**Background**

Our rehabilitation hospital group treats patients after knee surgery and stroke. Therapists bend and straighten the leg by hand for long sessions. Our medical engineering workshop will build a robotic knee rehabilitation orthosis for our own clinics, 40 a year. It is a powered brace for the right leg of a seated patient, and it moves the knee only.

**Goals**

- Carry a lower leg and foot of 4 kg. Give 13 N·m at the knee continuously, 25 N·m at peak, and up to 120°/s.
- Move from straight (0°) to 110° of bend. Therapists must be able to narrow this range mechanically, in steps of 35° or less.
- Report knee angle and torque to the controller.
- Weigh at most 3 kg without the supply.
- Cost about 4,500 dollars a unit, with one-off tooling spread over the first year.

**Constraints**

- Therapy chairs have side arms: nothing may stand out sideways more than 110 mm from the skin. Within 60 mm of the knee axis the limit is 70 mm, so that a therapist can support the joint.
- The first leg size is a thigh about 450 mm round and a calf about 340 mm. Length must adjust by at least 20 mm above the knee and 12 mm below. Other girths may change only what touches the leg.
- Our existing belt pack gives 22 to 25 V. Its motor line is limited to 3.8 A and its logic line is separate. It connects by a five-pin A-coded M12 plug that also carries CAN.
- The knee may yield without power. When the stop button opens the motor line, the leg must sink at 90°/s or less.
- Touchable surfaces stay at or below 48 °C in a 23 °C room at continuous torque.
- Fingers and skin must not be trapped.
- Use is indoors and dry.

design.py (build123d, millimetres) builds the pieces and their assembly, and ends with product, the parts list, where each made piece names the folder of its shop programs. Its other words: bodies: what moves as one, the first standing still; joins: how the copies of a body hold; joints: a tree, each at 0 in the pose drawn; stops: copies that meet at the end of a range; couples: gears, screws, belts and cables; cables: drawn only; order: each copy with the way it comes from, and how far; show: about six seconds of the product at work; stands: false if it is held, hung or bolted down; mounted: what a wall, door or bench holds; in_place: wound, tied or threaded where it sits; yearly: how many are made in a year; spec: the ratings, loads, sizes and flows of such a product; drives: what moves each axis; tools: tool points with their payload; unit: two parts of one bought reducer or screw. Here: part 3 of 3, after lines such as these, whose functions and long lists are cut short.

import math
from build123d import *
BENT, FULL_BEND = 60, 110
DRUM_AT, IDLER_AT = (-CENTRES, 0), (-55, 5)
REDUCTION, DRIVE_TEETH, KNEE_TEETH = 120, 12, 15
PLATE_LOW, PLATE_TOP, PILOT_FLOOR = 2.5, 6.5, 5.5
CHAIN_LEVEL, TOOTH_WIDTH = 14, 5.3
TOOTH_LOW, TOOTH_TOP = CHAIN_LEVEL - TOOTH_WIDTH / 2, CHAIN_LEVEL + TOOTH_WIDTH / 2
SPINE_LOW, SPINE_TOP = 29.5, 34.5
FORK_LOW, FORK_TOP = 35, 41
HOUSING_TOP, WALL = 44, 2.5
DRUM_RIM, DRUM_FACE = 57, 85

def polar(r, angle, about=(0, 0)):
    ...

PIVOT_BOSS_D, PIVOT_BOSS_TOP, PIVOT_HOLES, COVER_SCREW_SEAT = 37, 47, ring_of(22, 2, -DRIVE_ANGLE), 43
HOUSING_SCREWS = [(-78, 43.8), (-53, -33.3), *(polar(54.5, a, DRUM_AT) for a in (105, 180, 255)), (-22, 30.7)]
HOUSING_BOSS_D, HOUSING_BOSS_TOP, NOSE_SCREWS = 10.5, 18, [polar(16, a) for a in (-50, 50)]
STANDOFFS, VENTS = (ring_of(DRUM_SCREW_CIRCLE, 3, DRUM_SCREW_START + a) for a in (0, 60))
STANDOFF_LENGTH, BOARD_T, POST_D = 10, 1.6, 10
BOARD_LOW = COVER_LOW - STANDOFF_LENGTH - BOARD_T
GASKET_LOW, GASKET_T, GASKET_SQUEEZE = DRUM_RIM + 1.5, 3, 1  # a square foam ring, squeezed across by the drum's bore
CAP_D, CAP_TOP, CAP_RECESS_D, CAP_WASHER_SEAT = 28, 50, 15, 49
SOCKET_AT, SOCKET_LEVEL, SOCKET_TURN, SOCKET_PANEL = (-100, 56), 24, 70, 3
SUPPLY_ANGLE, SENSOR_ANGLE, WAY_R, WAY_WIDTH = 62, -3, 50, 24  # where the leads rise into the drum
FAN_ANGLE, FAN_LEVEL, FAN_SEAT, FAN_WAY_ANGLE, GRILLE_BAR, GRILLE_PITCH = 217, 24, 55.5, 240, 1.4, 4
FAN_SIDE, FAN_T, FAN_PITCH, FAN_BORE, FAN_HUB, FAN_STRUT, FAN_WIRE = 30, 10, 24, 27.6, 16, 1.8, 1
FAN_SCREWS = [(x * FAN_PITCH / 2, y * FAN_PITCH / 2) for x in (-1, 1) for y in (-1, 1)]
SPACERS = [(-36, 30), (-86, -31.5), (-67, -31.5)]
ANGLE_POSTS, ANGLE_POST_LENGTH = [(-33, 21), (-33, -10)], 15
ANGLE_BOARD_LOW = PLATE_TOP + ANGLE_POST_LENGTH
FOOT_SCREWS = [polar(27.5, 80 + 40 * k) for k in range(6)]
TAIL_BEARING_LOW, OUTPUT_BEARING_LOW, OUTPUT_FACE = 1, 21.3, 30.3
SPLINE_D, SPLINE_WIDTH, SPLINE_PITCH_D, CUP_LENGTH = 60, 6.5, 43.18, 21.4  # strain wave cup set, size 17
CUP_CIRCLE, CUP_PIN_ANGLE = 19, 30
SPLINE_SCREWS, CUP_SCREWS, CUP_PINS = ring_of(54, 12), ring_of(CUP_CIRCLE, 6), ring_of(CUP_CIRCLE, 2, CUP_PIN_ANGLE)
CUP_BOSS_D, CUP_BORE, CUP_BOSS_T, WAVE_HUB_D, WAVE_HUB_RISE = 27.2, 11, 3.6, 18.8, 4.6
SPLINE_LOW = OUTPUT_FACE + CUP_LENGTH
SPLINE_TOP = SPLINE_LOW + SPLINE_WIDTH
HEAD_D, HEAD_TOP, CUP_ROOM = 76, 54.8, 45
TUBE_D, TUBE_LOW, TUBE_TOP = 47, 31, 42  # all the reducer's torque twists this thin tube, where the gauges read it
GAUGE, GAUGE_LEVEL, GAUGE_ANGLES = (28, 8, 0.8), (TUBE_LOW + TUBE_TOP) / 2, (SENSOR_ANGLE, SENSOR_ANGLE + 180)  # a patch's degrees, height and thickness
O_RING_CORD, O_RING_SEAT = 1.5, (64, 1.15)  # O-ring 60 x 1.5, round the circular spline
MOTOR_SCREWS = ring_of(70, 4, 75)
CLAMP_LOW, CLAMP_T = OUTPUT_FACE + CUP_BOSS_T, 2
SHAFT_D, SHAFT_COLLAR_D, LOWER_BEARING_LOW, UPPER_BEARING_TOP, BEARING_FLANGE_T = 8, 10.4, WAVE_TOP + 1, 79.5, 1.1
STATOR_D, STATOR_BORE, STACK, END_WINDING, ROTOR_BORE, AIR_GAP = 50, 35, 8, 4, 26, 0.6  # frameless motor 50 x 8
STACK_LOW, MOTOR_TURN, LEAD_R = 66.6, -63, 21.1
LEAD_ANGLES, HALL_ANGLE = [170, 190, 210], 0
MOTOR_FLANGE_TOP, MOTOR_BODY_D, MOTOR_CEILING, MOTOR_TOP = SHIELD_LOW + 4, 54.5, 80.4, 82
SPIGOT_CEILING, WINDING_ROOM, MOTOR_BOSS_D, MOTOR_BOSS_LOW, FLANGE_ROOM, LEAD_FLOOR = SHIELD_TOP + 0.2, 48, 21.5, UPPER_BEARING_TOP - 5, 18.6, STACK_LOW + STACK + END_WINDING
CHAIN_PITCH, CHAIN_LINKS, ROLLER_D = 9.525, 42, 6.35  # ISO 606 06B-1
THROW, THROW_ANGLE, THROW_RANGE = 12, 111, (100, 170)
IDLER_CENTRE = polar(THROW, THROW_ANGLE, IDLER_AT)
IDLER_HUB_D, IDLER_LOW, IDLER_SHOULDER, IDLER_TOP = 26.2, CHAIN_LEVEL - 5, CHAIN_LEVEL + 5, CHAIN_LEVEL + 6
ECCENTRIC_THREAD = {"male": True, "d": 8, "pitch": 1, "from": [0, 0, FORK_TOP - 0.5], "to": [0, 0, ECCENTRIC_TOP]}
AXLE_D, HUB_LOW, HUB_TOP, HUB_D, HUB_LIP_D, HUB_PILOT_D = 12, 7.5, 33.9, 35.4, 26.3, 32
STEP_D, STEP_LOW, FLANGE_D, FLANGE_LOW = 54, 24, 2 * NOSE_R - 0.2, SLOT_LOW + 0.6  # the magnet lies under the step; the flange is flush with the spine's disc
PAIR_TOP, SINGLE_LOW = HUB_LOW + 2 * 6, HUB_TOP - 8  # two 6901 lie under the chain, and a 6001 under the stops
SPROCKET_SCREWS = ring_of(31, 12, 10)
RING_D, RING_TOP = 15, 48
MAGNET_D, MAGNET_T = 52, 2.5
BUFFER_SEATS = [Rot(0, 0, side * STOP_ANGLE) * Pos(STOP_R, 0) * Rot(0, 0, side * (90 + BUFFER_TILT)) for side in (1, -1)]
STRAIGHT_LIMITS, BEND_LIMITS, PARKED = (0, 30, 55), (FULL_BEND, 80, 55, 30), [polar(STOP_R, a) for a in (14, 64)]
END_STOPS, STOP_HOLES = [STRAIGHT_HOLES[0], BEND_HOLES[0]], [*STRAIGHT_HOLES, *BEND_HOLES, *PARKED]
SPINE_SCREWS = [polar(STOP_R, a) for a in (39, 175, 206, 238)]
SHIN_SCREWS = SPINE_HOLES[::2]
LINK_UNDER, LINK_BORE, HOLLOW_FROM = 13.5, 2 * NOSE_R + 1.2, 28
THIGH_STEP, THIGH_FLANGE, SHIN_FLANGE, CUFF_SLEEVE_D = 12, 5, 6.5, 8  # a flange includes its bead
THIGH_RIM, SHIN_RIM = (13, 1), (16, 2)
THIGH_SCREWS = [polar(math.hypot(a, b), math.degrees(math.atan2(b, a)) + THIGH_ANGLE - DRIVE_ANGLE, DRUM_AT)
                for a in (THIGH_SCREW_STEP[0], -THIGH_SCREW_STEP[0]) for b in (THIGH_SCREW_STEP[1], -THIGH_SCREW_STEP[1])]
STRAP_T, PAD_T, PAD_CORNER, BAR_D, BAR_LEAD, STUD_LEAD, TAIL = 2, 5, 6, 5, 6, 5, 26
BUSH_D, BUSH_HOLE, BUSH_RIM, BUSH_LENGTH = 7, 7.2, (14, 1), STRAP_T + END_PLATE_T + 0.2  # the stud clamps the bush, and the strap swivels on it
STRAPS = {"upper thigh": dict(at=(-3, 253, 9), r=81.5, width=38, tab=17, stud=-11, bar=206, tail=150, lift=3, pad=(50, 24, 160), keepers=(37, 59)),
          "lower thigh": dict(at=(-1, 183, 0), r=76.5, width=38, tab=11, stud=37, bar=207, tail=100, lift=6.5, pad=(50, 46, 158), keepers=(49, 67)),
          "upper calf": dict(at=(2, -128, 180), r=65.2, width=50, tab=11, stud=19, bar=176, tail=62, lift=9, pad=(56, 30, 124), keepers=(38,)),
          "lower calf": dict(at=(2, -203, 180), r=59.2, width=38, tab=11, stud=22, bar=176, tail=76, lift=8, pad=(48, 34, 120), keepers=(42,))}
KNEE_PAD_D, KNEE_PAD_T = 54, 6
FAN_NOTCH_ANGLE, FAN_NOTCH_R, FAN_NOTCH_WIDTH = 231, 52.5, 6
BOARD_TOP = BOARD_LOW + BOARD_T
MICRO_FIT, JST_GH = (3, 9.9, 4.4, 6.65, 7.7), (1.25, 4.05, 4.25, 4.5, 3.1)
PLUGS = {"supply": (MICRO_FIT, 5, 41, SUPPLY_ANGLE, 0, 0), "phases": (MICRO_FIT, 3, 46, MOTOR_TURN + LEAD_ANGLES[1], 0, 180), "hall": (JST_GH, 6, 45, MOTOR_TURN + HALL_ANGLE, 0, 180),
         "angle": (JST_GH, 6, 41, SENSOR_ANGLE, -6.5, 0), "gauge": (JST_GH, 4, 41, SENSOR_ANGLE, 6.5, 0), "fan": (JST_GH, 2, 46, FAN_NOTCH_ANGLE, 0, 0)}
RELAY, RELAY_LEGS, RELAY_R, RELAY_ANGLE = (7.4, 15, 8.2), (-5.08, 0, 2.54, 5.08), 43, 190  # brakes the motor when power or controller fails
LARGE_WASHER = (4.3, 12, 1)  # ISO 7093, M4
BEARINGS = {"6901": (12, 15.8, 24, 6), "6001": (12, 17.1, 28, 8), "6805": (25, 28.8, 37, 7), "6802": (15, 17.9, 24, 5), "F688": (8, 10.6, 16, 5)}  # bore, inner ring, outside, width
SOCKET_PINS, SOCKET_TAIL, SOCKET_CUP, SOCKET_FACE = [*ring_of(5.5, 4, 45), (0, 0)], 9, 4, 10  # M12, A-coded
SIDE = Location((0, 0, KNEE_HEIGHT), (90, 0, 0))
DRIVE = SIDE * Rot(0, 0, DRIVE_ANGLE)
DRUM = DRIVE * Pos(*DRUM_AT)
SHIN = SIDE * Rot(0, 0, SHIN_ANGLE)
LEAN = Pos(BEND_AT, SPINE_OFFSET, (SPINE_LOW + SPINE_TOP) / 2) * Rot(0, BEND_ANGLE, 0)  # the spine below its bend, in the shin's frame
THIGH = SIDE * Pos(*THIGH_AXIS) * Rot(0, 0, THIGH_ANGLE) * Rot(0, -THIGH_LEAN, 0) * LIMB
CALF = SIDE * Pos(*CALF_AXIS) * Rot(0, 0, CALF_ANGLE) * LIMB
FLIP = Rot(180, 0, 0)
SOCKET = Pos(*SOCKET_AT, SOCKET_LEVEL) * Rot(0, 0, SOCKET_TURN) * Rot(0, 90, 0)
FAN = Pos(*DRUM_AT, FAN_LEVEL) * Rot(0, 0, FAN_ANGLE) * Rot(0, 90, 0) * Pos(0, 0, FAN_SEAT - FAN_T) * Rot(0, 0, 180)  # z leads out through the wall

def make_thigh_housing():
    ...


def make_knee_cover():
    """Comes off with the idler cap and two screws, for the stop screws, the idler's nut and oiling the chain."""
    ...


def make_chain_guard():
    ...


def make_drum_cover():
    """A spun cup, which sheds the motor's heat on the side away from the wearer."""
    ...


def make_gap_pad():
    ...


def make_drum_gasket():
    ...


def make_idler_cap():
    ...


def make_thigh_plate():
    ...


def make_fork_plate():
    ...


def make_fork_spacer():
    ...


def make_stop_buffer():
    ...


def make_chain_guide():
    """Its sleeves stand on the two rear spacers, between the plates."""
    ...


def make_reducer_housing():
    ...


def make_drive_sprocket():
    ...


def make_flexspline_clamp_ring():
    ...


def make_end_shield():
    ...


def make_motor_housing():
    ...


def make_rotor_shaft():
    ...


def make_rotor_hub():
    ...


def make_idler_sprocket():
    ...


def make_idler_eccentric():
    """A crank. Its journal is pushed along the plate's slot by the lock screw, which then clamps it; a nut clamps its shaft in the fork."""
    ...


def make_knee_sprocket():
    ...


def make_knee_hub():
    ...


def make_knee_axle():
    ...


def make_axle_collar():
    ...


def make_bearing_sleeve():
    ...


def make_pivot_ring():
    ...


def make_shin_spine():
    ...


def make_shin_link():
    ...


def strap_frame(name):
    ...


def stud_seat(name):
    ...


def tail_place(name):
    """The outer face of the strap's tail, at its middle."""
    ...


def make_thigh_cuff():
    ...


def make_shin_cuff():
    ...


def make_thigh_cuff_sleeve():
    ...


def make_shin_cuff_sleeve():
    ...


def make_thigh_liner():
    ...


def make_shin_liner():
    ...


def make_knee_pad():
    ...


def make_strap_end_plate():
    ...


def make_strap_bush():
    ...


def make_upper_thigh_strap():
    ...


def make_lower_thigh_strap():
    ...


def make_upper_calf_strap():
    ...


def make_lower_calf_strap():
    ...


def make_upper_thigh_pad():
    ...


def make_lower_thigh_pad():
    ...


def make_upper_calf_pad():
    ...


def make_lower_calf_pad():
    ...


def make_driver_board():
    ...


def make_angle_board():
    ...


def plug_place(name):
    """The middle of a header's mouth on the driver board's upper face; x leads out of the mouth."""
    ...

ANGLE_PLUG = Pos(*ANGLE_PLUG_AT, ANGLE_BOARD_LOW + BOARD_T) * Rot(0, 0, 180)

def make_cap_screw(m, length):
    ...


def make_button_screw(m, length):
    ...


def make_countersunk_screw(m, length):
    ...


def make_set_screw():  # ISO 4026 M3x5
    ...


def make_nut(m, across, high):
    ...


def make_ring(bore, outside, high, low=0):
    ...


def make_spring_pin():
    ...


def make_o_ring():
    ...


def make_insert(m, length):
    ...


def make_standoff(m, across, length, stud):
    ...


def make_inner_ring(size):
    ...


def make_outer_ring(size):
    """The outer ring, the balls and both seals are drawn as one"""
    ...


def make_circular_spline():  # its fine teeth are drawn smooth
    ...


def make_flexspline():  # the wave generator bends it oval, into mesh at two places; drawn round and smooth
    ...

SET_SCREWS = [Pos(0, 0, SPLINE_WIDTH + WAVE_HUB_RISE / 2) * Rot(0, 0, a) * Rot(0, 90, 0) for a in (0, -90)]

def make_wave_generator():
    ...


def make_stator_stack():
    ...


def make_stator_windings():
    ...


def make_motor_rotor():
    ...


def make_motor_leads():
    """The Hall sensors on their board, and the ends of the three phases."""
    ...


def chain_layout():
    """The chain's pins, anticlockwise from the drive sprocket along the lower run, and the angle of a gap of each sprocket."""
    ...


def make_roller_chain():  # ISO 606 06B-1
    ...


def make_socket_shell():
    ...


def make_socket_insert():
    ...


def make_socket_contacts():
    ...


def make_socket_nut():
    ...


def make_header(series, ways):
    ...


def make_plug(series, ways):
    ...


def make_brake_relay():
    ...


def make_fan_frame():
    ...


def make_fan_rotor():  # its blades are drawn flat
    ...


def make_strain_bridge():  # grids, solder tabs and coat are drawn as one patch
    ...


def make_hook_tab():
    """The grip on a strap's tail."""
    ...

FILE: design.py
def make_pad_keeper(name):
    """An elastic band that keeps the strap flat on its pad."""
    r, width, pad = STRAPS[name]["r"], STRAPS[name]["width"], STRAPS[name]["pad"][0]
    with BuildPart() as keeper:
        with BuildSketch(Plane.XZ):
            Polygon((r, -pad / 2), (r + 0.7, -pad / 2), (r + STRAP_T + 0.8, -width / 2 - 1), (r + STRAP_T + 0.8, width / 2 + 1), (r + 0.7, pad / 2), (r, pad / 2), align=None)
            with Locations((r, 0)):
                Rectangle(STRAP_T + 0.1, width + 0.4, align=(Align.MIN, Align.CENTER), mode=Mode.SUBTRACT)
        revolve(axis=Axis.Z, revolution_arc=4)
    return keeper.part


# ================================================================ places
IDLER = DRIVE * Pos(*IDLER_CENTRE)
IDLER_PIN = DRIVE * Pos(*IDLER_AT)
OUTPUT = DRUM * Rot(0, 0, chain_layout()[1][0])
GEAR = DRUM * Pos(0, 0, SPLINE_LOW)
STATOR = DRUM * Pos(0, 0, STACK_LOW) * Rot(0, 0, MOTOR_TURN)
WALL_SOCKET = DRIVE * SOCKET
WALL_FAN = DRIVE * FAN
KNEE_BEARINGS = [DRIVE * Pos(0, 0, z) for z in (HUB_LOW, PAIR_TOP - 6)]
IDLER_BEARINGS = [IDLER * Pos(0, 0, z) for z in (CHAIN_LEVEL, IDLER_LOW)]
ROTOR_BEARINGS = [DRUM * Pos(0, 0, LOWER_BEARING_LOW), DRUM * Pos(0, 0, UPPER_BEARING_TOP) * FLIP]
GAUGES = [DRUM * Rot(0, 0, a) * Pos(0, 0, GAUGE_LEVEL) for a in GAUGE_ANGLES]
LIMBS = {name: (THIGH if "thigh" in name else CALF) * strap_frame(name) for name in STRAPS}
STUDS = [LIMBS[name] * stud_seat(name) for name in STRAPS]
THIGH_SEATS = [DRIVE * Pos(x, y, -THIGH_FLANGE) * FLIP for x, y in THIGH_SCREWS]
SHIN_SEATS = [SHIN * LEAN * Pos(x, 0, -LINK_UNDER - SHIN_FLANGE) * FLIP for x in SHIN_SCREWS]


def at(frame, spots, z, flip=False):
    return [frame * Pos(x, y, z) * (FLIP if flip else Pos()) for x, y in spots]


if __name__ == "__main__":
    spacer, buffer, gauges, spring_pin = make_fork_spacer(), make_stop_buffer(), make_strain_bridge(), make_spring_pin()
    thigh_sleeve, shin_sleeve, end_plate, bush = make_thigh_cuff_sleeve(), make_shin_cuff_sleeve(), make_strap_end_plate(), make_strap_bush()
    m3x10, m3x16, m4x8, m6x8, m2x8, m2x10 = (make_cap_screw(*size) for size in ((3, 10), (3, 16), (4, 8), (6, 8), (2.5, 8), (2.5, 10)))
    b3x6, b3x12, b3x16, b4x8, b4x10, b5x12, b5x25 = (make_button_screw(*size) for size in ((3, 6), (3, 12), (3, 16), (4, 8), (4, 10), (5, 12), (5, 25)))
    c3x6, c3x12, c4x10, c4x12 = (make_countersunk_screw(*size) for size in ((3, 6), (3, 12), (4, 10), (4, 12)))
    set_screw, large_washer, nut = make_set_screw(), make_ring(*LARGE_WASHER), make_nut(3, 5.5, 2.4)
    inner, outer = ({size: make(size) for size in BEARINGS} for make in (make_inner_ring, make_outer_ring))
    standoff, post, tab = make_standoff(4, 7, STANDOFF_LENGTH, 8), make_standoff(3, 5.5, ANGLE_POST_LENGTH, 6), make_hook_tab()
    header, plug = ({name: make(*PLUGS[name][:2]) for name in PLUGS} for make in (make_header, make_plug))
    assembly = Compound(children=[
        DRIVE * make_thigh_plate(),  # Thigh plate-1
        DRIVE * make_fork_plate(),  # Fork plate-1
        *[place * spacer for place in at(DRIVE, SPACERS, 0)],  # Fork spacer
        *[place * b4x10 for place in at(DRIVE, SPACERS, PLATE_LOW, True)],  # Spacer screw
        *[place * c4x12 for place in at(DRIVE, SPACERS, FORK_TOP)],  # Fork screw, thread lock
        *[DRIVE * place * buffer for place in BUFFER_SEATS],  # Stop buffer
        DRIVE * make_chain_guide(),  # Chain guide-1
        DRIVE * make_knee_axle(),  # Knee axle-1
        DRIVE * make_axle_collar(),  # Axle collar-1
        DRIVE * make_bearing_sleeve(),  # Bearing sleeve-1
        DRIVE * make_pivot_ring(),  # Pivot ring-1
        DRIVE * Pos(0, 0, RING_TOP) * make_countersunk_screw(6, 16),  # Pivot screw, thread lock-1
        *[place * inner["6901"] for place in KNEE_BEARINGS],  # Knee bearing inner ring
        *[place * outer["6901"] for place in KNEE_BEARINGS],  # Knee bearing outer ring
        DRIVE * Pos(0, 0, SINGLE_LOW) * inner["6001"],  # Upper knee bearing inner ring-1
        DRIVE * Pos(0, 0, SINGLE_LOW) * outer["6001"],  # Upper knee bearing outer ring-1
        SHIN * make_knee_hub(),  # Knee hub-1
        SHIN * make_knee_sprocket(),  # Knee sprocket-1
        *[place * m2x10 for place in at(SHIN, SPROCKET_SCREWS, TOOTH_LOW, True)],  # Sprocket screw, thread lock
        SHIN * Pos(0, 0, STEP_LOW - MAGNET_T) * make_ring(HUB_D + 0.1, MAGNET_D, MAGNET_T),  # Encoder ring magnet-1
        SHIN * make_shin_spine(),  # Shin spine-1
        *[place * c4x10 for place in at(SHIN, SPINE_SCREWS, SPINE_TOP)],  # Spine screw, thread lock
        *[place * m6x8 for place in at(SHIN, END_STOPS, SPINE_TOP)],  # End stop screw, thread lock
        *[place * m6x8 for place in at(SHIN, PARKED, SPINE_TOP)],  # Range stop screw
        SHIN * make_shin_link(),  # Shin link-1
        DRIVE * Pos(0, 0, CHAIN_LEVEL) * make_roller_chain(),  # Roller chain-1
        IDLER_PIN * Rot(0, 0, THROW_ANGLE - 180) * make_idler_eccentric(),  # Idler eccentric-1
        *[place * inner["6802"] for place in IDLER_BEARINGS],  # Idler bearing inner ring
        *[place * outer["6802"] for place in IDLER_BEARINGS],  # Idler bearing outer ring
        IDLER * Rot(0, 0, chain_layout()[1][2]) * make_idler_sprocket(),  # Idler sprocket-1
        IDLER * Pos(0, 0, PLATE_LOW) * FLIP * b5x12,  # Idler lock screw, thread lock-1
        IDLER_PIN * Pos(0, 0, FORK_TOP) * make_nut(8, 13, 4),  # Idler nut-1
        OUTPUT * make_drive_sprocket(),  # Drive sprocket-1
        DRUM * Pos(0, 0, TAIL_BEARING_LOW) * inner["6901"],  # Tail bearing inner ring-1

        DRUM * Pos(0, 0, TAIL_BEARING_LOW) * outer["6901"],  # Tail bearing outer ring-1
        DRUM * Pos(0, 0, OUTPUT_BEARING_LOW) * inner["6805"],  # Output bearing inner ring-1
        DRUM * Pos(0, 0, OUTPUT_BEARING_LOW) * outer["6805"],  # Output bearing outer ring-1
        DRUM * make_reducer_housing(),  # Reducer housing-1
        *[place * gauges for place in GAUGES],  # Strain gauge bridge
        *[place * b4x10 for place in at(DRUM, FOOT_SCREWS, PLATE_LOW, True)],  # Reducer screw, thread lock
        OUTPUT * Pos(0, 0, SPLINE_LOW) * make_flexspline(),  # Flexspline-1
        *[place * Rot(0, 0, CUP_PIN_ANGLE) * spring_pin for place in at(OUTPUT, CUP_PINS, CLAMP_LOW - 0.1)],  # Flexspline pin
        OUTPUT * make_flexspline_clamp_ring(),  # Flexspline clamp ring-1
        *[place * m3x10 for place in at(OUTPUT, CUP_SCREWS, CLAMP_LOW + CLAMP_T)],  # Flexspline screw, thread lock
        GEAR * make_circular_spline(),  # Circular spline-1
        *[place * b3x12 for place in at(DRUM, SPLINE_SCREWS, SPLINE_TOP)],  # Spline screw, thread lock
        DRUM * Pos(0, 0, HEAD_TOP - O_RING_SEAT[1] / 2) * make_o_ring(),  # Reducer O-ring-1
        DRUM * make_end_shield(),  # End shield-1
        GEAR * make_wave_generator(),  # Wave generator-1
        *[GEAR * place * Pos(0, 0, SHAFT_D / 2 + 5) * set_screw for place in SET_SCREWS],  # Set screw, thread lock
        DRUM * make_rotor_shaft(),  # Rotor shaft-1
        DRUM * make_rotor_hub(),  # Rotor hub-1
        STATOR * make_motor_rotor(),  # Motor rotor-1
        GEAR * FLIP * large_washer,  # Wave generator washer-1
        GEAR * FLIP * Pos(0, 0, LARGE_WASHER[2]) * b4x8,  # Rotor screw, thread lock-1
        *[place * inner["F688"] for place in ROTOR_BEARINGS],  # Rotor bearing inner ring
        *[place * outer["F688"] for place in ROTOR_BEARINGS],  # Rotor bearing outer ring
        STATOR * make_stator_stack(),  # Motor stator-1
        STATOR * make_stator_windings(),  # Motor windings-1
        STATOR * make_motor_leads(),  # Motor Hall board-1
        DRUM * make_motor_housing(),  # Motor housing-1
        *[place * m3x16 for place in at(DRUM, MOTOR_SCREWS, MOTOR_FLANGE_TOP)],  # Motor screw
        *[place * post for place in at(DRIVE, ANGLE_POSTS, PLATE_TOP)],  # Angle board post
        DRIVE * Pos(0, 0, ANGLE_BOARD_LOW) * make_angle_board(),  # Angle encoder board-1
        *[place * b3x6 for place in at(DRIVE, ANGLE_POSTS, ANGLE_BOARD_LOW + BOARD_T)],  # Angle board screw
        DRIVE * ANGLE_PLUG * header["angle"],  # Encoder header-1
        DRIVE * ANGLE_PLUG * plug["angle"],  # Encoder plug-1
        DRIVE * make_thigh_housing(),  # Thigh housing-1
        *[place * make_insert(3, 6) for place in at(DRIVE, HOUSING_SCREWS, PLATE_TOP, True)],  # Housing insert
        *[place * make_insert(4, 6) for place in at(DRUM, STANDOFFS, BOARD_LOW)],  # Standoff insert
        WALL_SOCKET * make_socket_shell(),  # Socket shell-1
        WALL_SOCKET * make_socket_insert(),  # Socket insulator-1
        WALL_SOCKET * make_socket_contacts(),  # Socket contacts-1
        WALL_SOCKET * Pos(0, 0, SOCKET_PANEL - 2) * make_socket_nut(),  # Socket nut-1
        WALL_FAN * make_fan_frame(),  # Fan frame-1
        WALL_FAN * make_fan_rotor(),  # Fan rotor-1
        *[place * b3x16 for place in at(WALL_FAN, FAN_SCREWS, FAN_T + WALL)],  # Fan screw, thread lock
        *[place * nut for place in at(WALL_FAN, FAN_SCREWS, 0, True)],  # Fan nut
        DRIVE * make_chain_guard(),  # Chain guard-1
        *[place * c3x12 for place in at(DRIVE, HOUSING_SCREWS, 0, True)],  # Guard screw
        *[place * c3x6 for place in at(DRIVE, NOSE_SCREWS, 0, True)],  # Nose screw
        DRIVE * make_knee_cover(),  # Knee cover-1
        *[place * m2x8 for place in at(DRIVE, PIVOT_HOLES, COVER_SCREW_SEAT)],  # Cover screw
        DRIVE * Pos(0, 0, -KNEE_PAD_T) * make_knee_pad(),  # Knee pad-1
        *[place * standoff for place in at(DRUM, STANDOFFS, BOARD_TOP)],  # Standoff
        DRUM * Pos(0, 0, BOARD_LOW) * make_driver_board(),  # Driver board-1
        DRUM * plug_place("supply") * header["supply"],  # Supply header-1
        DRUM * plug_place("supply") * plug["supply"],  # Supply plug-1
        DRUM * plug_place("phases") * header["phases"],  # Phase header-1
        DRUM * plug_place("phases") * plug["phases"],  # Phase plug-1
        DRUM * plug_place("hall") * header["hall"],  # Hall header-1
        DRUM * plug_place("hall") * plug["hall"],  # Hall plug-1
        DRUM * plug_place("angle") * header["angle"],  # Angle header-1
        DRUM * plug_place("angle") * plug["angle"],  # Angle plug-1
        DRUM * plug_place("gauge") * header["gauge"],  # Gauge header-1
        DRUM * plug_place("gauge") * plug["gauge"],  # Gauge plug-1
        DRUM * plug_place("fan") * header["fan"],  # Fan header-1
        DRUM * plug_place("fan") * plug["fan"],  # Fan plug-1
        DRUM * Rot(0, 0, RELAY_ANGLE) * Pos(RELAY_R, 0, BOARD_TOP) * make_brake_relay(),  # Brake relay-1
        DRUM * Pos(0, 0, GASKET_LOW) * make_drum_gasket(),  # Drum gasket-1
        DRUM * Pos(0, 0, MOTOR_TOP) * make_gap_pad(),  # Gap pad-1
        DRUM * make_drum_cover(),  # Drum cover-1
        *[place * m4x8 for place in at(DRUM, STANDOFFS, DRUM_FACE)],  # Drum screw
        IDLER_PIN * make_idler_cap(),  # Idler cap-1
        IDLER_PIN * Pos(0, 0, CAP_WASHER_SEAT) * large_washer,  # Cap washer-1
        IDLER_PIN * Pos(0, 0, CAP_WASHER_SEAT + LARGE_WASHER[2]) * b4x8,  # Cap screw-1
        THIGH * make_thigh_cuff(),  # Thigh cuff-1
        *[place * thigh_sleeve for place in THIGH_SEATS],  # Thigh cuff sleeve
        *[place * Pos(0, 0, THIGH_RIM[1]) * b5x12 for place in THIGH_SEATS],  # Thigh cuff screw, thread lock
        THIGH * make_thigh_liner(),  # Thigh liner-1
        CALF * make_shin_cuff(),  # Shin cuff-1
        *[place * shin_sleeve for place in SHIN_SEATS],  # Shin cuff sleeve
        *[place * Pos(0, 0, SHIN_RIM[1]) * b5x25 for place in SHIN_SEATS],  # Shin cuff screw, thread lock
        CALF * make_shin_liner(),  # Shin liner-1
        LIMBS["upper thigh"] * make_upper_thigh_strap(),  # Upper thigh strap-1
        LIMBS["lower thigh"] * make_lower_thigh_strap(),  # Lower thigh strap-1
        LIMBS["upper calf"] * make_upper_calf_strap(),  # Upper calf strap-1
        LIMBS["lower calf"] * make_lower_calf_strap(),  # Lower calf strap-1
        LIMBS["upper thigh"] * make_upper_thigh_pad(),  # Upper thigh pad-1
        LIMBS["lower thigh"] * make_lower_thigh_pad(),  # Lower thigh pad-1
        LIMBS["upper calf"] * make_upper_calf_pad(),  # Upper calf pad-1
        LIMBS["lower calf"] * make_lower_calf_pad(),  # Lower calf pad-1
        *[LIMBS["upper thigh"] * Rot(0, 0, a) * make_pad_keeper("upper thigh") for a in STRAPS["upper thigh"]["keepers"]],  # Upper thigh keeper
        *[LIMBS["lower thigh"] * Rot(0, 0, a) * make_pad_keeper("lower thigh") for a in STRAPS["lower thigh"]["keepers"]],  # Lower thigh keeper
        *[LIMBS["upper calf"] * Rot(0, 0, a) * make_pad_keeper("upper calf") for a in STRAPS["upper calf"]["keepers"]],  # Upper calf keeper
        *[LIMBS["lower calf"] * Rot(0, 0, a) * make_pad_keeper("lower calf") for a in STRAPS["lower calf"]["keepers"]],  # Lower calf keeper
        *[LIMBS[name] * tail_place(name) * tab for name in STRAPS],  # Hook tab
        *[place * make_insert(4, 6) for place in STUDS],  # Stud insert
        *[place * Pos(0, 0, STRAP_T) * end_plate for place in STUDS],  # Strap end plate
        *[place * Pos(0, 0, BUSH_LENGTH) * bush for place in STUDS],  # Strap bush
        *[place * Pos(0, 0, BUSH_LENGTH + BUSH_RIM[1]) * b4x10 for place in STUDS[:2]],  # Strap stud, thread lock
        *[place * Pos(0, 0, BUSH_LENGTH + BUSH_RIM[1]) * b4x10 for place in STUDS[2:]],  # Calf stud, thread lock
    ])


# ================================================================ product
def copies(name, *which):
    """One number: that many copies. Two: the first and the last."""
    first, last = which if len(which) == 2 else (1, which[0])
    return [f"{name}-{k}" for k in range(first, last + 1)]


def one(*names):
    return [f"{name}-1" for name in names]


def point(place, x=0, y=0, z=0):
    return [round(v, 2) for v in (place * Pos(x, y, z)).position]


def way(place, x, y, z):
    return [round(v, 4) for v in ((place * Pos(x, y, z)).position - place.position).normalized()]


def via(place, spot, heading, body="thigh"):
    return [body, point(place, *spot), way(place, *heading)]


def put(names, side, travel):
    return {"put": [names] if isinstance(names, str) else names, "from": side, "travel": travel}


def made(name, material, finish, **more):
    return {name: {"folder": name.lower().replace(" ", "_"), "material": material, "finish": finish, **more}}


def unit(bought, material, finish, grams, **more):
    return {"bought": bought, "material": material, "finish": finish, "grams": grams, **more}


def thread(male, d, pitch, start, end):
    return {"male": male, "d": d, "pitch": pitch, "from": start, "to": end}


def connector(name, plug):
    series, ways = PLUGS[plug][:2]
    bought = f"Micro-Fit 3.0 wire-to-board connector, {ways} ways, 7 A" if series is MICRO_FIT else f"JST GH wire-to-board connector, {ways} ways, 1 A"
    finish, grams = ("black plastic", 0.25 * ways) if series is MICRO_FIT else ("ivory plastic", 0.04 * ways)
    return {f"{name} {half}": unit(bought, "nylon and tinned brass", finish, round(grams, 2)) for half in ("header", "plug")}


def plug_end(place, series, across=0, sense=-1):
    """Where a wire meets the back of a plug."""
    return via(place, (series[4], across, series[2] / 2), (sense, 0, 0))


def supply_wire(k):
    (x, y), across = SOCKET_PINS[(0, 1, 4, 3, 2)[k]], (2 - k) * MICRO_FIT[0]
    back, riser = -SOCKET_TAIL - SOCKET_CUP, DRUM * Rot(0, 0, SUPPLY_ANGLE)
    return [via(WALL_SOCKET, (x, y, back), (0, 0, -1)), via(WALL_SOCKET, (x - 5, y, back - 5), (-1, 0, 0)), via(riser, (WAY_R, across, HOUSING_TOP), (0.1, 0, 1)),
            via(riser, (53.7, across, BOARD_TOP - 2.8), (0, 0, 1)), plug_end(DRUM * plug_place("supply"), MICRO_FIT, across)]


def phase_wire(k):
    line, side = DRUM * Rot(0, 0, MOTOR_TURN + LEAD_ANGLES[1]), k - 1
    return [via(line, (*polar(LEAD_R + 0.7, LEAD_ANGLES[k] - LEAD_ANGLES[1]), LEAD_FLOOR + 2), (1, -0.1 * side, 0)), via(line, (27, 6 * side, LEAD_FLOOR + 2), (1, -0.2 * side, -0.1)),
            plug_end(DRUM * plug_place("phases"), MICRO_FIT, -MICRO_FIT[0] * side)]


def sensor_riser(name):
    line, across = DRUM * Rot(0, 0, SENSOR_ANGLE), PLUGS[name][4]
    return [via(line, (WAY_R + 1, across, HOUSING_TOP), (0, 0, 1)), via(line, (52.6, across, BOARD_TOP - 6.4), (0, 0, 1)), plug_end(DRUM * plug_place(name), JST_GH)]


def fan_wire(side):
    across, way_up, notch = side * JST_GH[0] / 2, DRUM * Rot(0, 0, FAN_WAY_ANGLE), DRUM * Rot(0, 0, FAN_NOTCH_ANGLE)
    return [via(WALL_FAN, (across, -FAN_SIDE / 2, FAN_WIRE / 2), (0, -1, 0)), via(way_up, (WAY_R, -across, HOUSING_TOP - WALL), (0, 0, 1)),
            via(notch, (FAN_NOTCH_R + 1.8, -across, BOARD_LOW - 2), (0, 0, 1)), plug_end(DRUM * plug_place("fan"), JST_GH, -across)]


def strap_steps(k):
    s, out = STRAP_NAMES[k], way(STUDS[k], 0, 0, 1)
    return [put(f"Stud insert-{k + 1}", out, 15), {"put": [f"{s} strap-1"], "in_place": "threaded"},
            *(put(name, out, 12) for name in (f"Strap end plate-{k + 1}", f"Strap bush-{k + 1}", STUD_SCREWS[k])),
            {"put": [f"{s} pad-1"], "in_place": "threaded"}, {"put": KEEPERS[s], "in_place": "threaded"}, put(f"Hook tab-{k + 1}", way(LIMBS[s.lower()] * tail_place(s.lower()), 0, 0, 1), 15)]


OUT, IN = way(SIDE, 0, 0, 1), way(SIDE, 0, 0, -1)
AL, HARD_AL, STAINLESS, ALLOY = "aluminium 6061-T6", "aluminium 7075-T6", "stainless steel 303", "alloy steel 42CrMo4"
REDUCER = f"strain wave reducer, cup component set 17, {REDUCTION} to 1, 24 N m"
MOTOR = "frameless torque motor 50 x 8, bore 26, 0.25 N m, 24 V winding, with Hall sensors and a thermistor"
M12 = "circular connector M12 A, 5 pins, panel, rear mount, 60 V, 4 A"
FAN_UNIT = "axial fan 30 x 30 x 10, 12 V, 7 m3/h"
F688 = "flanged ball bearing F688-2RS, 8 x 16 x 5"
SET_LEVEL = SPLINE_WIDTH + WAVE_HUB_RISE / 2
LEADS = ("Supply", "Phase", "Hall", "Angle", "Gauge", "Fan")
STRAP_NAMES = [name.capitalize() for name in STRAPS]
STUD_SCREWS = copies("Strap stud, thread lock", 2) + copies("Calf stud, thread lock", 2)
KEEPERS = {s: copies(f"{s} keeper", len(STRAPS[s.lower()]["keepers"])) for s in STRAP_NAMES}

product = {
    "name": "Robotic knee rehabilitation orthosis",
    "yearly": 40,
    "stands": False,
    "mounted": one("Thigh cuff"),  # the wearer's thigh holds it
    "pieces": {
        **{k: v for name in ("Thigh housing", "Knee cover", "Chain guard", "Shin link", "Thigh cuff", "Shin cuff") for k, v in made(name, "PA12", "#7d8184 plastic").items()},
        **made("Idler cap", "PA12", "white plastic"),
        **made("Chain guide", "PA12", "white plastic"),
        **made("Drum cover", "aluminium 5052-H32", "white paint"),
        **{k: v for name in ("Thigh plate", "Fork plate", "Shin spine", "Knee hub", "Reducer housing", "Thigh cuff sleeve", "Shin cuff sleeve") for k, v in made(name, HARD_AL, "aluminium").items()},
        **{k: v for name in ("Motor housing", "End shield", "Rotor hub", "Fork spacer") for k, v in made(name, AL, "aluminium").items()},
        **made("Strap bush", AL, "black anodised aluminium"),
        **made("Strap end plate", "PP", "black plastic"),
        **{k: v for name in ("Knee axle", "Axle collar", "Bearing sleeve", "Pivot ring", "Rotor shaft", "Flexspline clamp ring") for k, v in made(name, STAINLESS, "stainless steel").items()},
        **made("Idler eccentric", STAINLESS, "stainless steel", threads=[ECCENTRIC_THREAD]),
        **{k: v for name in ("Drive sprocket", "Knee sprocket", "Idler sprocket") for k, v in made(name, ALLOY, "steel").items()},  # quenched and tempered bar
        **made("Stop buffer", "TPU", "amber rubber"),
        **made("Gap pad", "silicone", "grey rubber"),
        **{k: v for name in ("Drum gasket", "Knee pad", "Thigh liner", "Shin liner", *(f"{s} pad" for s in STRAP_NAMES)) for k, v in made(name, "foam", "black foam").items()},
        **{k: v for name in STRAP_NAMES for k, v in made(f"{name} strap", "fabric", "black fabric").items()},
        **made("Driver board", "FR4", "green"),
        **made("Angle encoder board", "FR4", "green"),
        "Circular spline": unit(REDUCER, "cast iron", "grey steel", 75),
        "Flexspline": unit(REDUCER, "alloy steel", "bright steel", 30),
        "Wave generator": unit(REDUCER, "bearing steel", "bright steel", 45, threads=[thread(False, 3, 0.5, [0, -SHAFT_D / 2, SET_LEVEL], [0, -WAVE_HUB_D / 2, SET_LEVEL]),
                                                                                      thread(False, 3, 0.5, [SHAFT_D / 2, 0, SET_LEVEL], [WAVE_HUB_D / 2, 0, SET_LEVEL])]),
        "Motor stator": unit(MOTOR, "laminated silicon steel", "steel", 39.6),
        "Motor windings": unit(MOTOR, "copper, potted", "copper", 43),
        "Motor rotor": unit(MOTOR, "steel ring with neodymium magnets", "nickel", 32.5),
        "Motor Hall board": unit(MOTOR, "copper wire in ptfe, glass-epoxy board", "green", 1.94),
        # The chain is closed by a connecting link in the middle of its lower run, which never reaches a sprocket; drawn as one rigid loop of like links
        "Roller chain": unit(f"roller chain 06B-1, simplex, {CHAIN_LINKS} pitches", "steel", "steel", 164),
        **{f"{name} bearing {ring} ring": {"bought": f"BEARING {size}"} for name, size in (("Knee", 6901), ("Upper knee", 6001), ("Tail", 6901), ("Output", 6805), ("Idler", 6802))
           for ring in ("inner", "outer")},
        "Rotor bearing inner ring": unit(F688, "bearing steel", "steel", 1.4),
        "Rotor bearing outer ring": unit(F688, "bearing steel", "steel", 3.2),
        "Encoder ring magnet": unit("ring magnet 52 x 35.5 x 2.5, sintered neodymium, magnetised across", "neodymium", "nickel", 21),
        "Strain gauge bridge": unit("foil strain gauge for shear, full bridge, 1 kohm, with protective coat", "polyimide and constantan", "amber plastic", 0.15),
        "Flexspline pin": unit("slotted spring pin ISO 8752 3 x 10, heavy duty, 6.32 kN", "spring steel", "oiled spring steel", 0.326, flexible=True),
        "Fan frame": unit(FAN_UNIT, "pbt, glass-filled", "black plastic", 5.2),
        "Fan rotor": unit(FAN_UNIT, "pbt, glass-filled, on a steel ring magnet", "dark grey plastic", 3.6),
        "Socket shell": unit(M12, "brass, nickel plated", "nickel", 17.1, threads=[thread(True, 16, 1.5, [0, 0, 0], [0, 0, SOCKET_FACE]), thread(False, 12, 1, [0, 0, 1], [0, 0, SOCKET_FACE])]),
        "Socket insulator": unit(M12, "pa66", "black plastic", 2),
        "Socket contacts": unit(M12, "brass, gold plated", "gold", 0.96),
        "Socket nut": unit(M12, "brass, nickel plated", "nickel", 2.8, threads=[thread(False, 16, 1.5, [0, 0, 2], [0, 0, 5])]),
        **{k: v for name, plug in zip((*LEADS, "Encoder"), (*PLUGS, "angle")) for k, v in connector(name, plug).items()},
        "Brake relay": unit("signal relay, surface mount, 2 changeover contacts, 2 A, 12 V coil, 15 x 7.4 x 8.2", "pbt, copper and iron", "black plastic", 2),
        "Standoff": unit("male-female hexagon standoff M4 x 10 + 8, 7 across flats, brass", "brass", "brass", 3.61,
                         threads=[thread(True, 4, 0.7, [0, 0, -1.05], [0, 0, -8]), thread(False, 4, 0.7, [0, 0, STANDOFF_LENGTH], [0, 0, STANDOFF_LENGTH - 8])]),
        "Angle board post": unit("male-female hexagon standoff M3 x 15 + 6, 5.5 across flats, brass", "brass", "brass", 3.34,
                                 threads=[thread(True, 3, 0.5, [0, 0, -0.75], [0, 0, -6]), thread(False, 3, 0.5, [0, 0, ANGLE_POST_LENGTH], [0, 0, ANGLE_POST_LENGTH - 6])]),
        **{name: unit("large or penny washer ISO7093 M4, 12 x 1, zinc steel", "mild steel", "zinc steel", 0.77) for name in ("Wave generator washer", "Cap washer")},
        "Hook tab": unit("moulded hook-and-loop strap tab, 34 mm", "nylon", "black plastic", 2),
        **{f"{name.capitalize()} keeper": unit(f"elastic keeper band for a {s['width']} mm strap", "fabric", "#33363a fabric", 0.2) for name, s in STRAPS.items()},
        **{name: {"bought": size} for size, names in {
            "ISO4762 M2.5x10": ("Sprocket screw, thread lock",), "ISO4762 M3x10": ("Flexspline screw, thread lock",), "ISO4762 M3x16": ("Motor screw",), "ISO7380 M3x6": ("Angle board screw",),
            "ISO7380 M3x12": ("Spline screw, thread lock",), "ISO7380 M4x8": ("Rotor screw, thread lock",), "ISO7380 M4x10": ("Spacer screw", "Reducer screw, thread lock"),
            "ISO7380 M3x16": ("Fan screw, thread lock",), "ISO7380 M5x12": ("Thigh cuff screw, thread lock", "Idler lock screw, thread lock"), "ISO7380 M5x25": ("Shin cuff screw, thread lock",),
            "ISO10642 M3x6": ("Nose screw",), "ISO10642 M3x12": ("Guard screw",), "ISO10642 M4x10": ("Spine screw, thread lock",), "ISO4026 M3x5": ("Set screw, thread lock",),
            "ISO10642 M4x12": ("Fork screw, thread lock",), "ISO4762 M6x8": ("End stop screw, thread lock", "Range stop screw"), "ISO4032 M3": ("Fan nut",),
            "ISO4035 M8x1": ("Idler nut",), "INSERT M3x6": ("Housing insert",), "INSERT M4x6": ("Standoff insert", "Stud insert"), "ORING 60x1.5": ("Reducer O-ring",)}.items() for name in names},
        **{name: {"bought": size, "finish": "stainless steel"} for name, size in (("Drum screw", "ISO4762 M4x8"), ("Cap screw", "ISO7380 M4x8"), ("Pivot screw, thread lock", "ISO10642 M6x16"),
                                                                                  ("Strap stud, thread lock", "ISO7380 M4x10"))},
        **{name: {"bought": size, "finish": "blackened steel"} for name, size in (("Cover screw", "ISO4762 M2.5x8"), ("Calf stud, thread lock", "ISO7380 M4x10"))},
    },
    "bodies": {
        "thigh": one("Thigh plate"),
        "shin": [*one("Knee hub", "Knee sprocket", "Encoder ring magnet", "Shin spine", "Shin link", "Shin cuff", "Shin liner", "Upper knee bearing outer ring"),
                 *(c for name in ("Knee bearing outer ring", "End stop screw, thread lock", "Range stop screw") for c in copies(name, 2)),
                 *copies("Sprocket screw, thread lock", 12), *(c for name in ("Spine screw, thread lock", "Shin cuff screw, thread lock", "Shin cuff sleeve") for c in copies(name, 4)),
                 *one(*(f"{s} {kind}" for s in STRAP_NAMES[2:] for kind in ("strap", "pad", "keeper"))),
                 *(c for name in ("Hook tab", "Stud insert", "Strap end plate", "Strap bush") for c in copies(name, 3, 4)), *STUD_SCREWS[2:]],
        "reducer output": [*one("Drive sprocket", "Tail bearing inner ring", "Output bearing inner ring", "Flexspline", "Flexspline clamp ring"), *copies("Flexspline screw, thread lock", 6),
                           *copies("Flexspline pin", 2)],
        "rotor": [*one("Rotor shaft", "Rotor hub", "Motor rotor", "Wave generator", "Wave generator washer", "Rotor screw, thread lock"), *copies("Set screw, thread lock", 2),
                  *copies("Rotor bearing inner ring", 2)],
        "idler": [*one("Idler sprocket"), *copies("Idler bearing outer ring", 2)],
        "fan": one("Fan rotor"),
    },
    "joins": [
        *([c, "Knee hub-1", "press"] for c in copies("Knee bearing outer ring", 2)),
        ["Rotor bearing outer ring-1", "End shield-1", "glue"], ["Rotor bearing outer ring-2", "Motor housing-1", "glue"],
        *([*one(a, b), "press"] for a, b in (("Tail bearing outer ring", "Thigh plate"), ("Output bearing inner ring", "Drive sprocket"), ("Tail bearing inner ring", "Drive sprocket"))),
        *([c, seat, "press"] for ring, seat in (("inner", "Idler eccentric-1"), ("outer", "Idler sprocket-1")) for c in copies(f"Idler bearing {ring} ring", 2)),
        *([c, "Drive sprocket-1", "press"] for c in copies("Flexspline pin", 2)),
        *([c, "Thigh housing-1", "press"] for c in copies("Housing insert", len(HOUSING_SCREWS)) + copies("Standoff insert", 3)),
        *([c, "Thigh cuff-1" if k < 2 else "Shin cuff-1", "press"] for k, c in enumerate(copies("Stud insert", 4))),
        *([*one(a, b), "glue"] for a, b in (("Motor stator", "Motor housing"), ("Motor rotor", "Rotor hub"), ("Rotor hub", "Rotor shaft"), ("Encoder ring magnet", "Knee hub"),
                                            ("Drum gasket", "Thigh housing"), ("Gap pad", "Motor housing"))),
        *([c, "Reducer housing-1", "glue"] for c in copies("Strain gauge bridge", 2)),
        *([*one(a, b), "glue"] for a, b in (("Thigh liner", "Thigh cuff"), ("Shin liner", "Shin cuff"), ("Knee pad", "Chain guard"))),
        ["Socket insulator-1", "Socket shell-1", "glue"],  # fast in its shell as sold
        *([c, "Fork plate-1", "glue"] for c in copies("Stop buffer", 2)),
        *([f"{name} header-1", "Driver board-1", "solder"] for name in LEADS),
        ["Encoder header-1", "Angle encoder board-1", "solder"],
        ["Brake relay-1", "Driver board-1", "solder"],
        *([f"{s} pad-1", f"{s} strap-1", "sew"] for s in STRAP_NAMES),
        *([c, f"{s} strap-1", "sew"] for name in ("Hook tab", "Strap end plate") for c, s in zip(copies(name, 4), STRAP_NAMES)),
        *([c, f"{s} pad-1", "sew"] for s in STRAP_NAMES for c in KEEPERS[s]),
    ],
    "joints": [
        {"name": "knee", "type": "hinge", "on": "thigh", "moves": "shin", "at": point(SIDE), "axis": IN, "range": [-BENT, FULL_BEND - BENT]},
        {"name": "reducer output", "type": "hinge", "on": "thigh", "moves": "reducer output", "at": point(DRUM), "axis": IN},
        {"name": "rotor", "type": "hinge", "on": "thigh", "moves": "rotor", "at": point(DRUM), "axis": IN},
        {"name": "idler", "type": "hinge", "on": "thigh", "moves": "idler", "at": point(IDLER), "axis": IN},
        {"name": "fan", "type": "hinge", "on": "thigh", "moves": "fan", "at": point(WALL_FAN), "axis": way(WALL_FAN, 0, 0, 1)},
    ],
    # The range ends where a screw's head touches a buffer, at the ends and at every prescribed limit alike. At start-up the controller feels for both stops at 3 N m. It then creeps through the last 5 degrees at 10 degrees a second, and halts at the touch.
    # Run into at 120 degrees a second, a buffer of about 1.5 kN/mm takes the rotor's 0.82 J with a blow of 30 N m; with the motor still pushing, 64 N m (3 kN), and it gives 2 mm,
    # or 5 degrees, with 4 mm of it left. The stops are given as rigid
    "stops": [{"joint": "knee", "at": bend - BENT, "between": [f"End stop screw, thread lock-{k}", f"Stop buffer-{k}"]} for k, bend in ((1, 0), (2, FULL_BEND))],
    "couples": [
        {"follows": "reducer output", "drive": "knee", "between": one("Drive sprocket", "Knee sprocket"), "belt": "Roller chain-1"},
        {"follows": "idler", "drive": "knee", "between": one("Idler sprocket", "Knee sprocket"), "belt": "Roller chain-1", "crossed": True},
        {"follows": "rotor", "drive": "reducer output", "ratio": -REDUCTION, "between": one("Wave generator", "Flexspline"), "unit": True},
    ],
    # 150 to 1 at 70%, 0.037 N m an ampere, 0.7 ohm: 13 N m takes 3.4 A and heats the winding by 8 W, and the controller's limit of 25 N m takes 6.5 A.
    # The controller's 120 degrees a second are 3,000 rpm and need 16 V at most. The chain pulls 1,090 N at 25 N m, an eighth of its breaking load.
    # Heat at 13 N m: 8 W in the winding, 1.5 W on the board, and the gears' loss of 6 W at 60 degrees a second or 12 W at 120, so 21 W at most. The fan's 3 m3/h take
    # about 0.55 W/K from the reducer and the plate, the drum sheds 0.26 and the covers 0.1: in a room of 23 C the drum settles at 46 C, and at 40 C at half the speed.
    "drives": [{"joint": "knee", "by": one("Motor stator", "Motor rotor"), "rated": 13, "peak": 25, "speed": 120, "brake": False}],
    "tools": [{"on": "Shin cuff-1", "at": point(CALF, 0, 0, -200), "payload_kg": 4}],  # the wearer's lower leg and foot
    # Electrics. The belt box (protected six-cell pack, fuses, 26 V clamp for regenerated energy on the pack's side of the switches, main controller, latching stop button, hold-to-run switch) and the boards' firmware are not part of this. The box plugs into the M12 socket.
    #   Motor rail, 24 V, limited to 3.8 A and fused at 4 A in the belt box: red wire, to the three-phase bridge, which steps it down to the phases' 6.5 A. The stop button and the hold-to-run switch open it in the belt box.
    #   Logic rail, 24 V, 0.15 A, fused there at 0.5 A: orange wire, to the 12 V converter (gate drivers, fan, brake relay) and the 3.3 V converter (controller, sensors). Return: the socket's middle contact, black wire.
    #   CAN: white and blue wires, to the transceiver. The socket bears 4 A; the power plugs and their 0.5 mm2 wires bear 7 A.
    #   Motor: six MOSFETs with three shunts, three phase wires. Hall sensors and winding thermistor: six-core lead to timer and analogue inputs. There is no holding brake.
    #   Stop: the opened motor rail falls under 14 V within 0.2 s, or rises over 29 V if the knee drives the motor. Either way transistors shut the bridge off, whatever the controller does, lay 5 ohm across the rail and release the brake relay.
    #   The controller leaves the bridge on until they do.
    #   The knee then yields: the motor resists with 9 N m at 60 degrees a second and never more than 16, and the leg sinks at about 50 degrees a second at most.
    #   Brake relay: its 12 V coil holds two contacts open only while the motor rail is within those limits and the controller sends pulses; the same signal enables the bridge.
    #   In reset and unplugged, the contacts join the phases in star through three resistors of 2.2 ohm, 2 W. Alone they resist with 6 N m at 60 degrees a second, and the leg sinks at 74 at most.
    #   The contacts bear 2 A, and carry 1.9 A at 120 degrees a second.
    #   Fan: 12 V, 0.07 A, red and black wires; it runs while the logic rail is on. A thermistor at one of the drum's standoffs lowers the torque from 46 C, so that the drum stays under 48.
    #   Knee encoder (TMAG5170, in 19 to 83 mT): six-core lead, SPI; it also reads the frame's temperature.
    #   Torque: two strain bridges in parallel on the reducer's tube, four-core lead to an instrument amplifier. No lead crosses the knee.
    "cables": [
        *({"d": 1.3, "finish": f"{colour} plastic", "through": supply_wire(k)} for k, colour in enumerate(("red", "orange", "black", "white", "blue"))),
        *({"d": 1.4, "finish": f"{colour} plastic", "through": phase_wire(k)} for k, colour in enumerate(("yellow", "green", "blue"))),
        *({"d": FAN_WIRE, "finish": f"{colour} plastic", "through": fan_wire(side)} for side, colour in ((1, "red"), (-1, "black"))),
        {"d": 1.8, "finish": "grey plastic", "through": [via(STATOR, (LEAD_R + 0.6, 0, STACK + END_WINDING + 2.2), (1, 0, 0)), via(STATOR, (26.5, 0, STACK + END_WINDING + 2.2), (1, 0, 0)),
                                                         plug_end(DRUM * plug_place("hall"), JST_GH)]},
        {"d": 2.4, "finish": "grey plastic", "through": [plug_end(DRIVE * ANGLE_PLUG, JST_GH, sense=1), via(DRIVE, (-68, -9, 25.2), (-1, 0, 0)), *sensor_riser("angle")]},
        {"d": 1.6, "finish": "black plastic", "through": [via(GAUGES[0], (TUBE_D / 2 + GAUGE[2], 0, 0), (1, 0, 0)), via(GAUGES[0], (41, 4.5, 0), (1, 0.25, 0)), *sensor_riser("gauge")]},
        {"d": 1.2, "finish": "black plastic", "through": [via(GAUGES[0] * Rot(0, 0, a), (TUBE_D / 2 + 0.7, 0, 0), (0, -1, 0)) for a in (-GAUGE[0] / 2, -50, -90, -130, GAUGE[0] / 2 - 180)]},
    ],
    "order": [
        {"group": "knee", "steps": [
            {"put": one("Knee hub")}, put("Encoder ring magnet-1", IN, 25), put("Knee sprocket-1", IN, 15), put(copies("Sprocket screw, thread lock", 12), IN, 15),
            *(put([f"Knee bearing inner ring-{k}", f"Knee bearing outer ring-{k}"], IN, 20) for k in (2, 1)),
            put("Bearing sleeve-1", OUT, 25), put(one("Upper knee bearing inner ring", "Upper knee bearing outer ring"), OUT, 15),
            put("Shin spine-1", OUT, 15), put(copies("Spine screw, thread lock", 4), OUT, 15), put(copies("End stop screw, thread lock", 2) + copies("Range stop screw", 2), OUT, 15)]},
        {"group": "idler", "steps": [
            {"put": one("Idler sprocket")}, *(put([f"Idler bearing inner ring-{k}", f"Idler bearing outer ring-{k}"], IN, 15) for k in (1, 2)), put("Idler eccentric-1", OUT, 20)]},
        {"group": "sprocket", "steps": [{"put": one("Drive sprocket")}, put(one("Output bearing inner ring", "Output bearing outer ring"), OUT, 15)]},
        {"group": "wave generator", "steps": [{"put": one("Wave generator")}, put("Set screw, thread lock-1", way(GEAR, 1, 0, 0), 25), put("Set screw, thread lock-2", way(GEAR, 0, -1, 0), 25)]},
        {"group": "magnets", "steps": [{"put": one("Rotor hub")}, put("Motor rotor-1", IN, 20)]},
        {"group": "rotor", "steps": [
            {"put": one("Rotor shaft")}, put("@wave generator", IN, 20), put("Wave generator washer-1", IN, 10), put("Rotor screw, thread lock-1", IN, 15),
            put(one("Rotor bearing inner ring", "Rotor bearing outer ring"), OUT, 25), put("End shield-1", OUT, 30), put("@magnets", OUT, 20)]},
        {"group": "motor", "steps": [
            {"put": one("Motor housing")}, put(["Rotor bearing inner ring-2", "Rotor bearing outer ring-2"], OUT, 15), put(one("Motor stator", "Motor windings", "Motor Hall board"), IN, 30), put("@rotor", IN, 30)]},
        {"group": "reducer housing", "steps": [{"put": one("Reducer housing")}, *(put(c, way(place, 1, 0, 0), 25) for c, place in zip(copies("Strain gauge bridge", 2), GAUGES))]},
        {"group": "encoder", "steps": [{"put": one("Angle encoder board")}, put("Encoder header-1", OUT, 10), put("Encoder plug-1", way(DRIVE, -1, 0, 0), 10)]},
        {"group": "fork", "steps": [{"put": one("Fork plate")}, put(copies("Stop buffer", 2), OUT, 15)]},
        {"group": "housing", "steps": [
            {"put": one("Thigh housing")}, put(copies("Housing insert", len(HOUSING_SCREWS)), IN, 15), put(copies("Standoff insert", 3), OUT, 15),
            {"put": one("Socket shell", "Socket insulator", "Socket contacts"), "path": [[20 * v for v in way(WALL_SOCKET, 0, 0, -1)], [40 * v for v in IN]]},
            put("Socket nut-1", way(WALL_SOCKET, 0, 0, 1), 15), put(one("Fan frame", "Fan rotor"), IN, 45),
            put(copies("Fan screw, thread lock", 4), way(WALL_FAN, 0, 0, 1), 20), put(copies("Fan nut", 4), way(WALL_FAN, 0, 0, -1), 10)]},
        {"group": "board", "steps": [{"put": one("Driver board")}, put("Brake relay-1", OUT, 10), put([f"{name} header-1" for name in LEADS], OUT, 10)]},
        *({"group": f"{part} cuff", "steps": [{"put": one(f"{part.capitalize()} cuff")}, *(step for k in pair for step in strap_steps(k))]} for part, pair in (("thigh", (0, 1)), ("shin", (2, 3)))),
        {"put": one("Thigh plate")}, put(one("Tail bearing inner ring", "Tail bearing outer ring"), OUT, 12), put("Knee axle-1", IN, 45), put("Axle collar-1", OUT, 40),
        put("@knee", OUT, 50), put("@sprocket", OUT, 15), put("@idler", OUT, 40), {"put": one("Roller chain"), "in_place": "threaded"},
        put("@reducer housing", OUT, 40), put(copies("Reducer screw, thread lock", 6), IN, 15),
        put("Flexspline-1", OUT, 35), put(copies("Flexspline pin", 2), OUT, 40), put("Flexspline clamp ring-1", OUT, 30), put(copies("Flexspline screw, thread lock", 6), OUT, 40),
        put("Circular spline-1", OUT, 15), put(copies("Spline screw, thread lock", 12), OUT, 20), put("Reducer O-ring-1", OUT, 15),
        put("@motor", OUT, 20), put(copies("Motor screw", 4), OUT, 35),
        put(copies("Angle board post", 2), OUT, 50), {"put": ["@encoder"], "path": [[3 * v for v in way(DRIVE, -1, 0, 0)], [35 * v for v in OUT]]},
        put(copies("Angle board screw", 2), OUT, 35),
        put("Chain guide-1", way(DRIVE, 0, -1, 0), 25), put(copies("Fork spacer", 3), OUT, 50), put(copies("Spacer screw", 3), IN, 15),
        put("@fork", OUT, 50), put("Pivot ring-1", OUT, 20), put(copies("Fork screw, thread lock", 3), OUT, 20),
        put("Pivot screw, thread lock-1", OUT, 20), put("Idler lock screw, thread lock-1", IN, 20), put("Idler nut-1", OUT, 15),

        put("Shin link-1", way(SHIN * LEAN, 1, 0, 0), 220),
        put("@housing", OUT, 90), put("Chain guard-1", IN, 40), put(copies("Guard screw", len(HOUSING_SCREWS)) + copies("Nose screw", 2), IN, 15),
        put("Knee cover-1", OUT, 55), put(copies("Cover screw", 2), OUT, 15),
        put("Drum gasket-1", OUT, 40), put("@board", OUT, 20), put(copies("Standoff", 3), OUT, 30),
        *({"put": [f"{name} plug-1"], "path": [[(0.65 * PLUGS[plug][0][1] + 0.5) * v for v in way(DRUM * plug_place(plug), 1, 0, 0)], [25 * v for v in OUT]]} for name, plug in zip(LEADS, PLUGS)),
        put("Gap pad-1", OUT, 10), put("Drum cover-1", OUT, 40), put(copies("Drum screw", 3), OUT, 15), put("Idler cap-1", OUT, 40), put("Cap washer-1", OUT, 35), put("Cap screw-1", OUT, 40),
        put("@thigh cuff", IN, 60), put(copies("Thigh cuff sleeve", 4), IN, 20), put(copies("Thigh cuff screw, thread lock", 4), IN, 20),
        put("@shin cuff", way(SHIN * LEAN, 0, 0, -1), 60),
        *({"put": copies(name, 4), "path": [[45 * v for v in way(SHIN * LEAN, 0, 0, -1)], [220 * v for v in way(CALF, 0, 0, -1)]]} for name in ("Shin cuff sleeve", "Shin cuff screw, thread lock")),
        put("Knee pad-1", IN, 15), put("Thigh liner-1", way(THIGH, 0, 0, 1), 240), put("Shin liner-1", way(CALF, 0, 0, 1), 220),
    ],
    "show": [{"move": {"knee": -BENT}, "seconds": 1.5}, {"move": {"knee": FULL_BEND - BENT}, "seconds": 2}, {"move": {"knee": -BENT / 2}, "seconds": 1.5}, {"move": {"knee": 0}, "seconds": 1}],
    "spec": {"grams": 2400,
             "volts": 24, "loads": [{"joint": "knee", "newton_metres": 25}]},
}
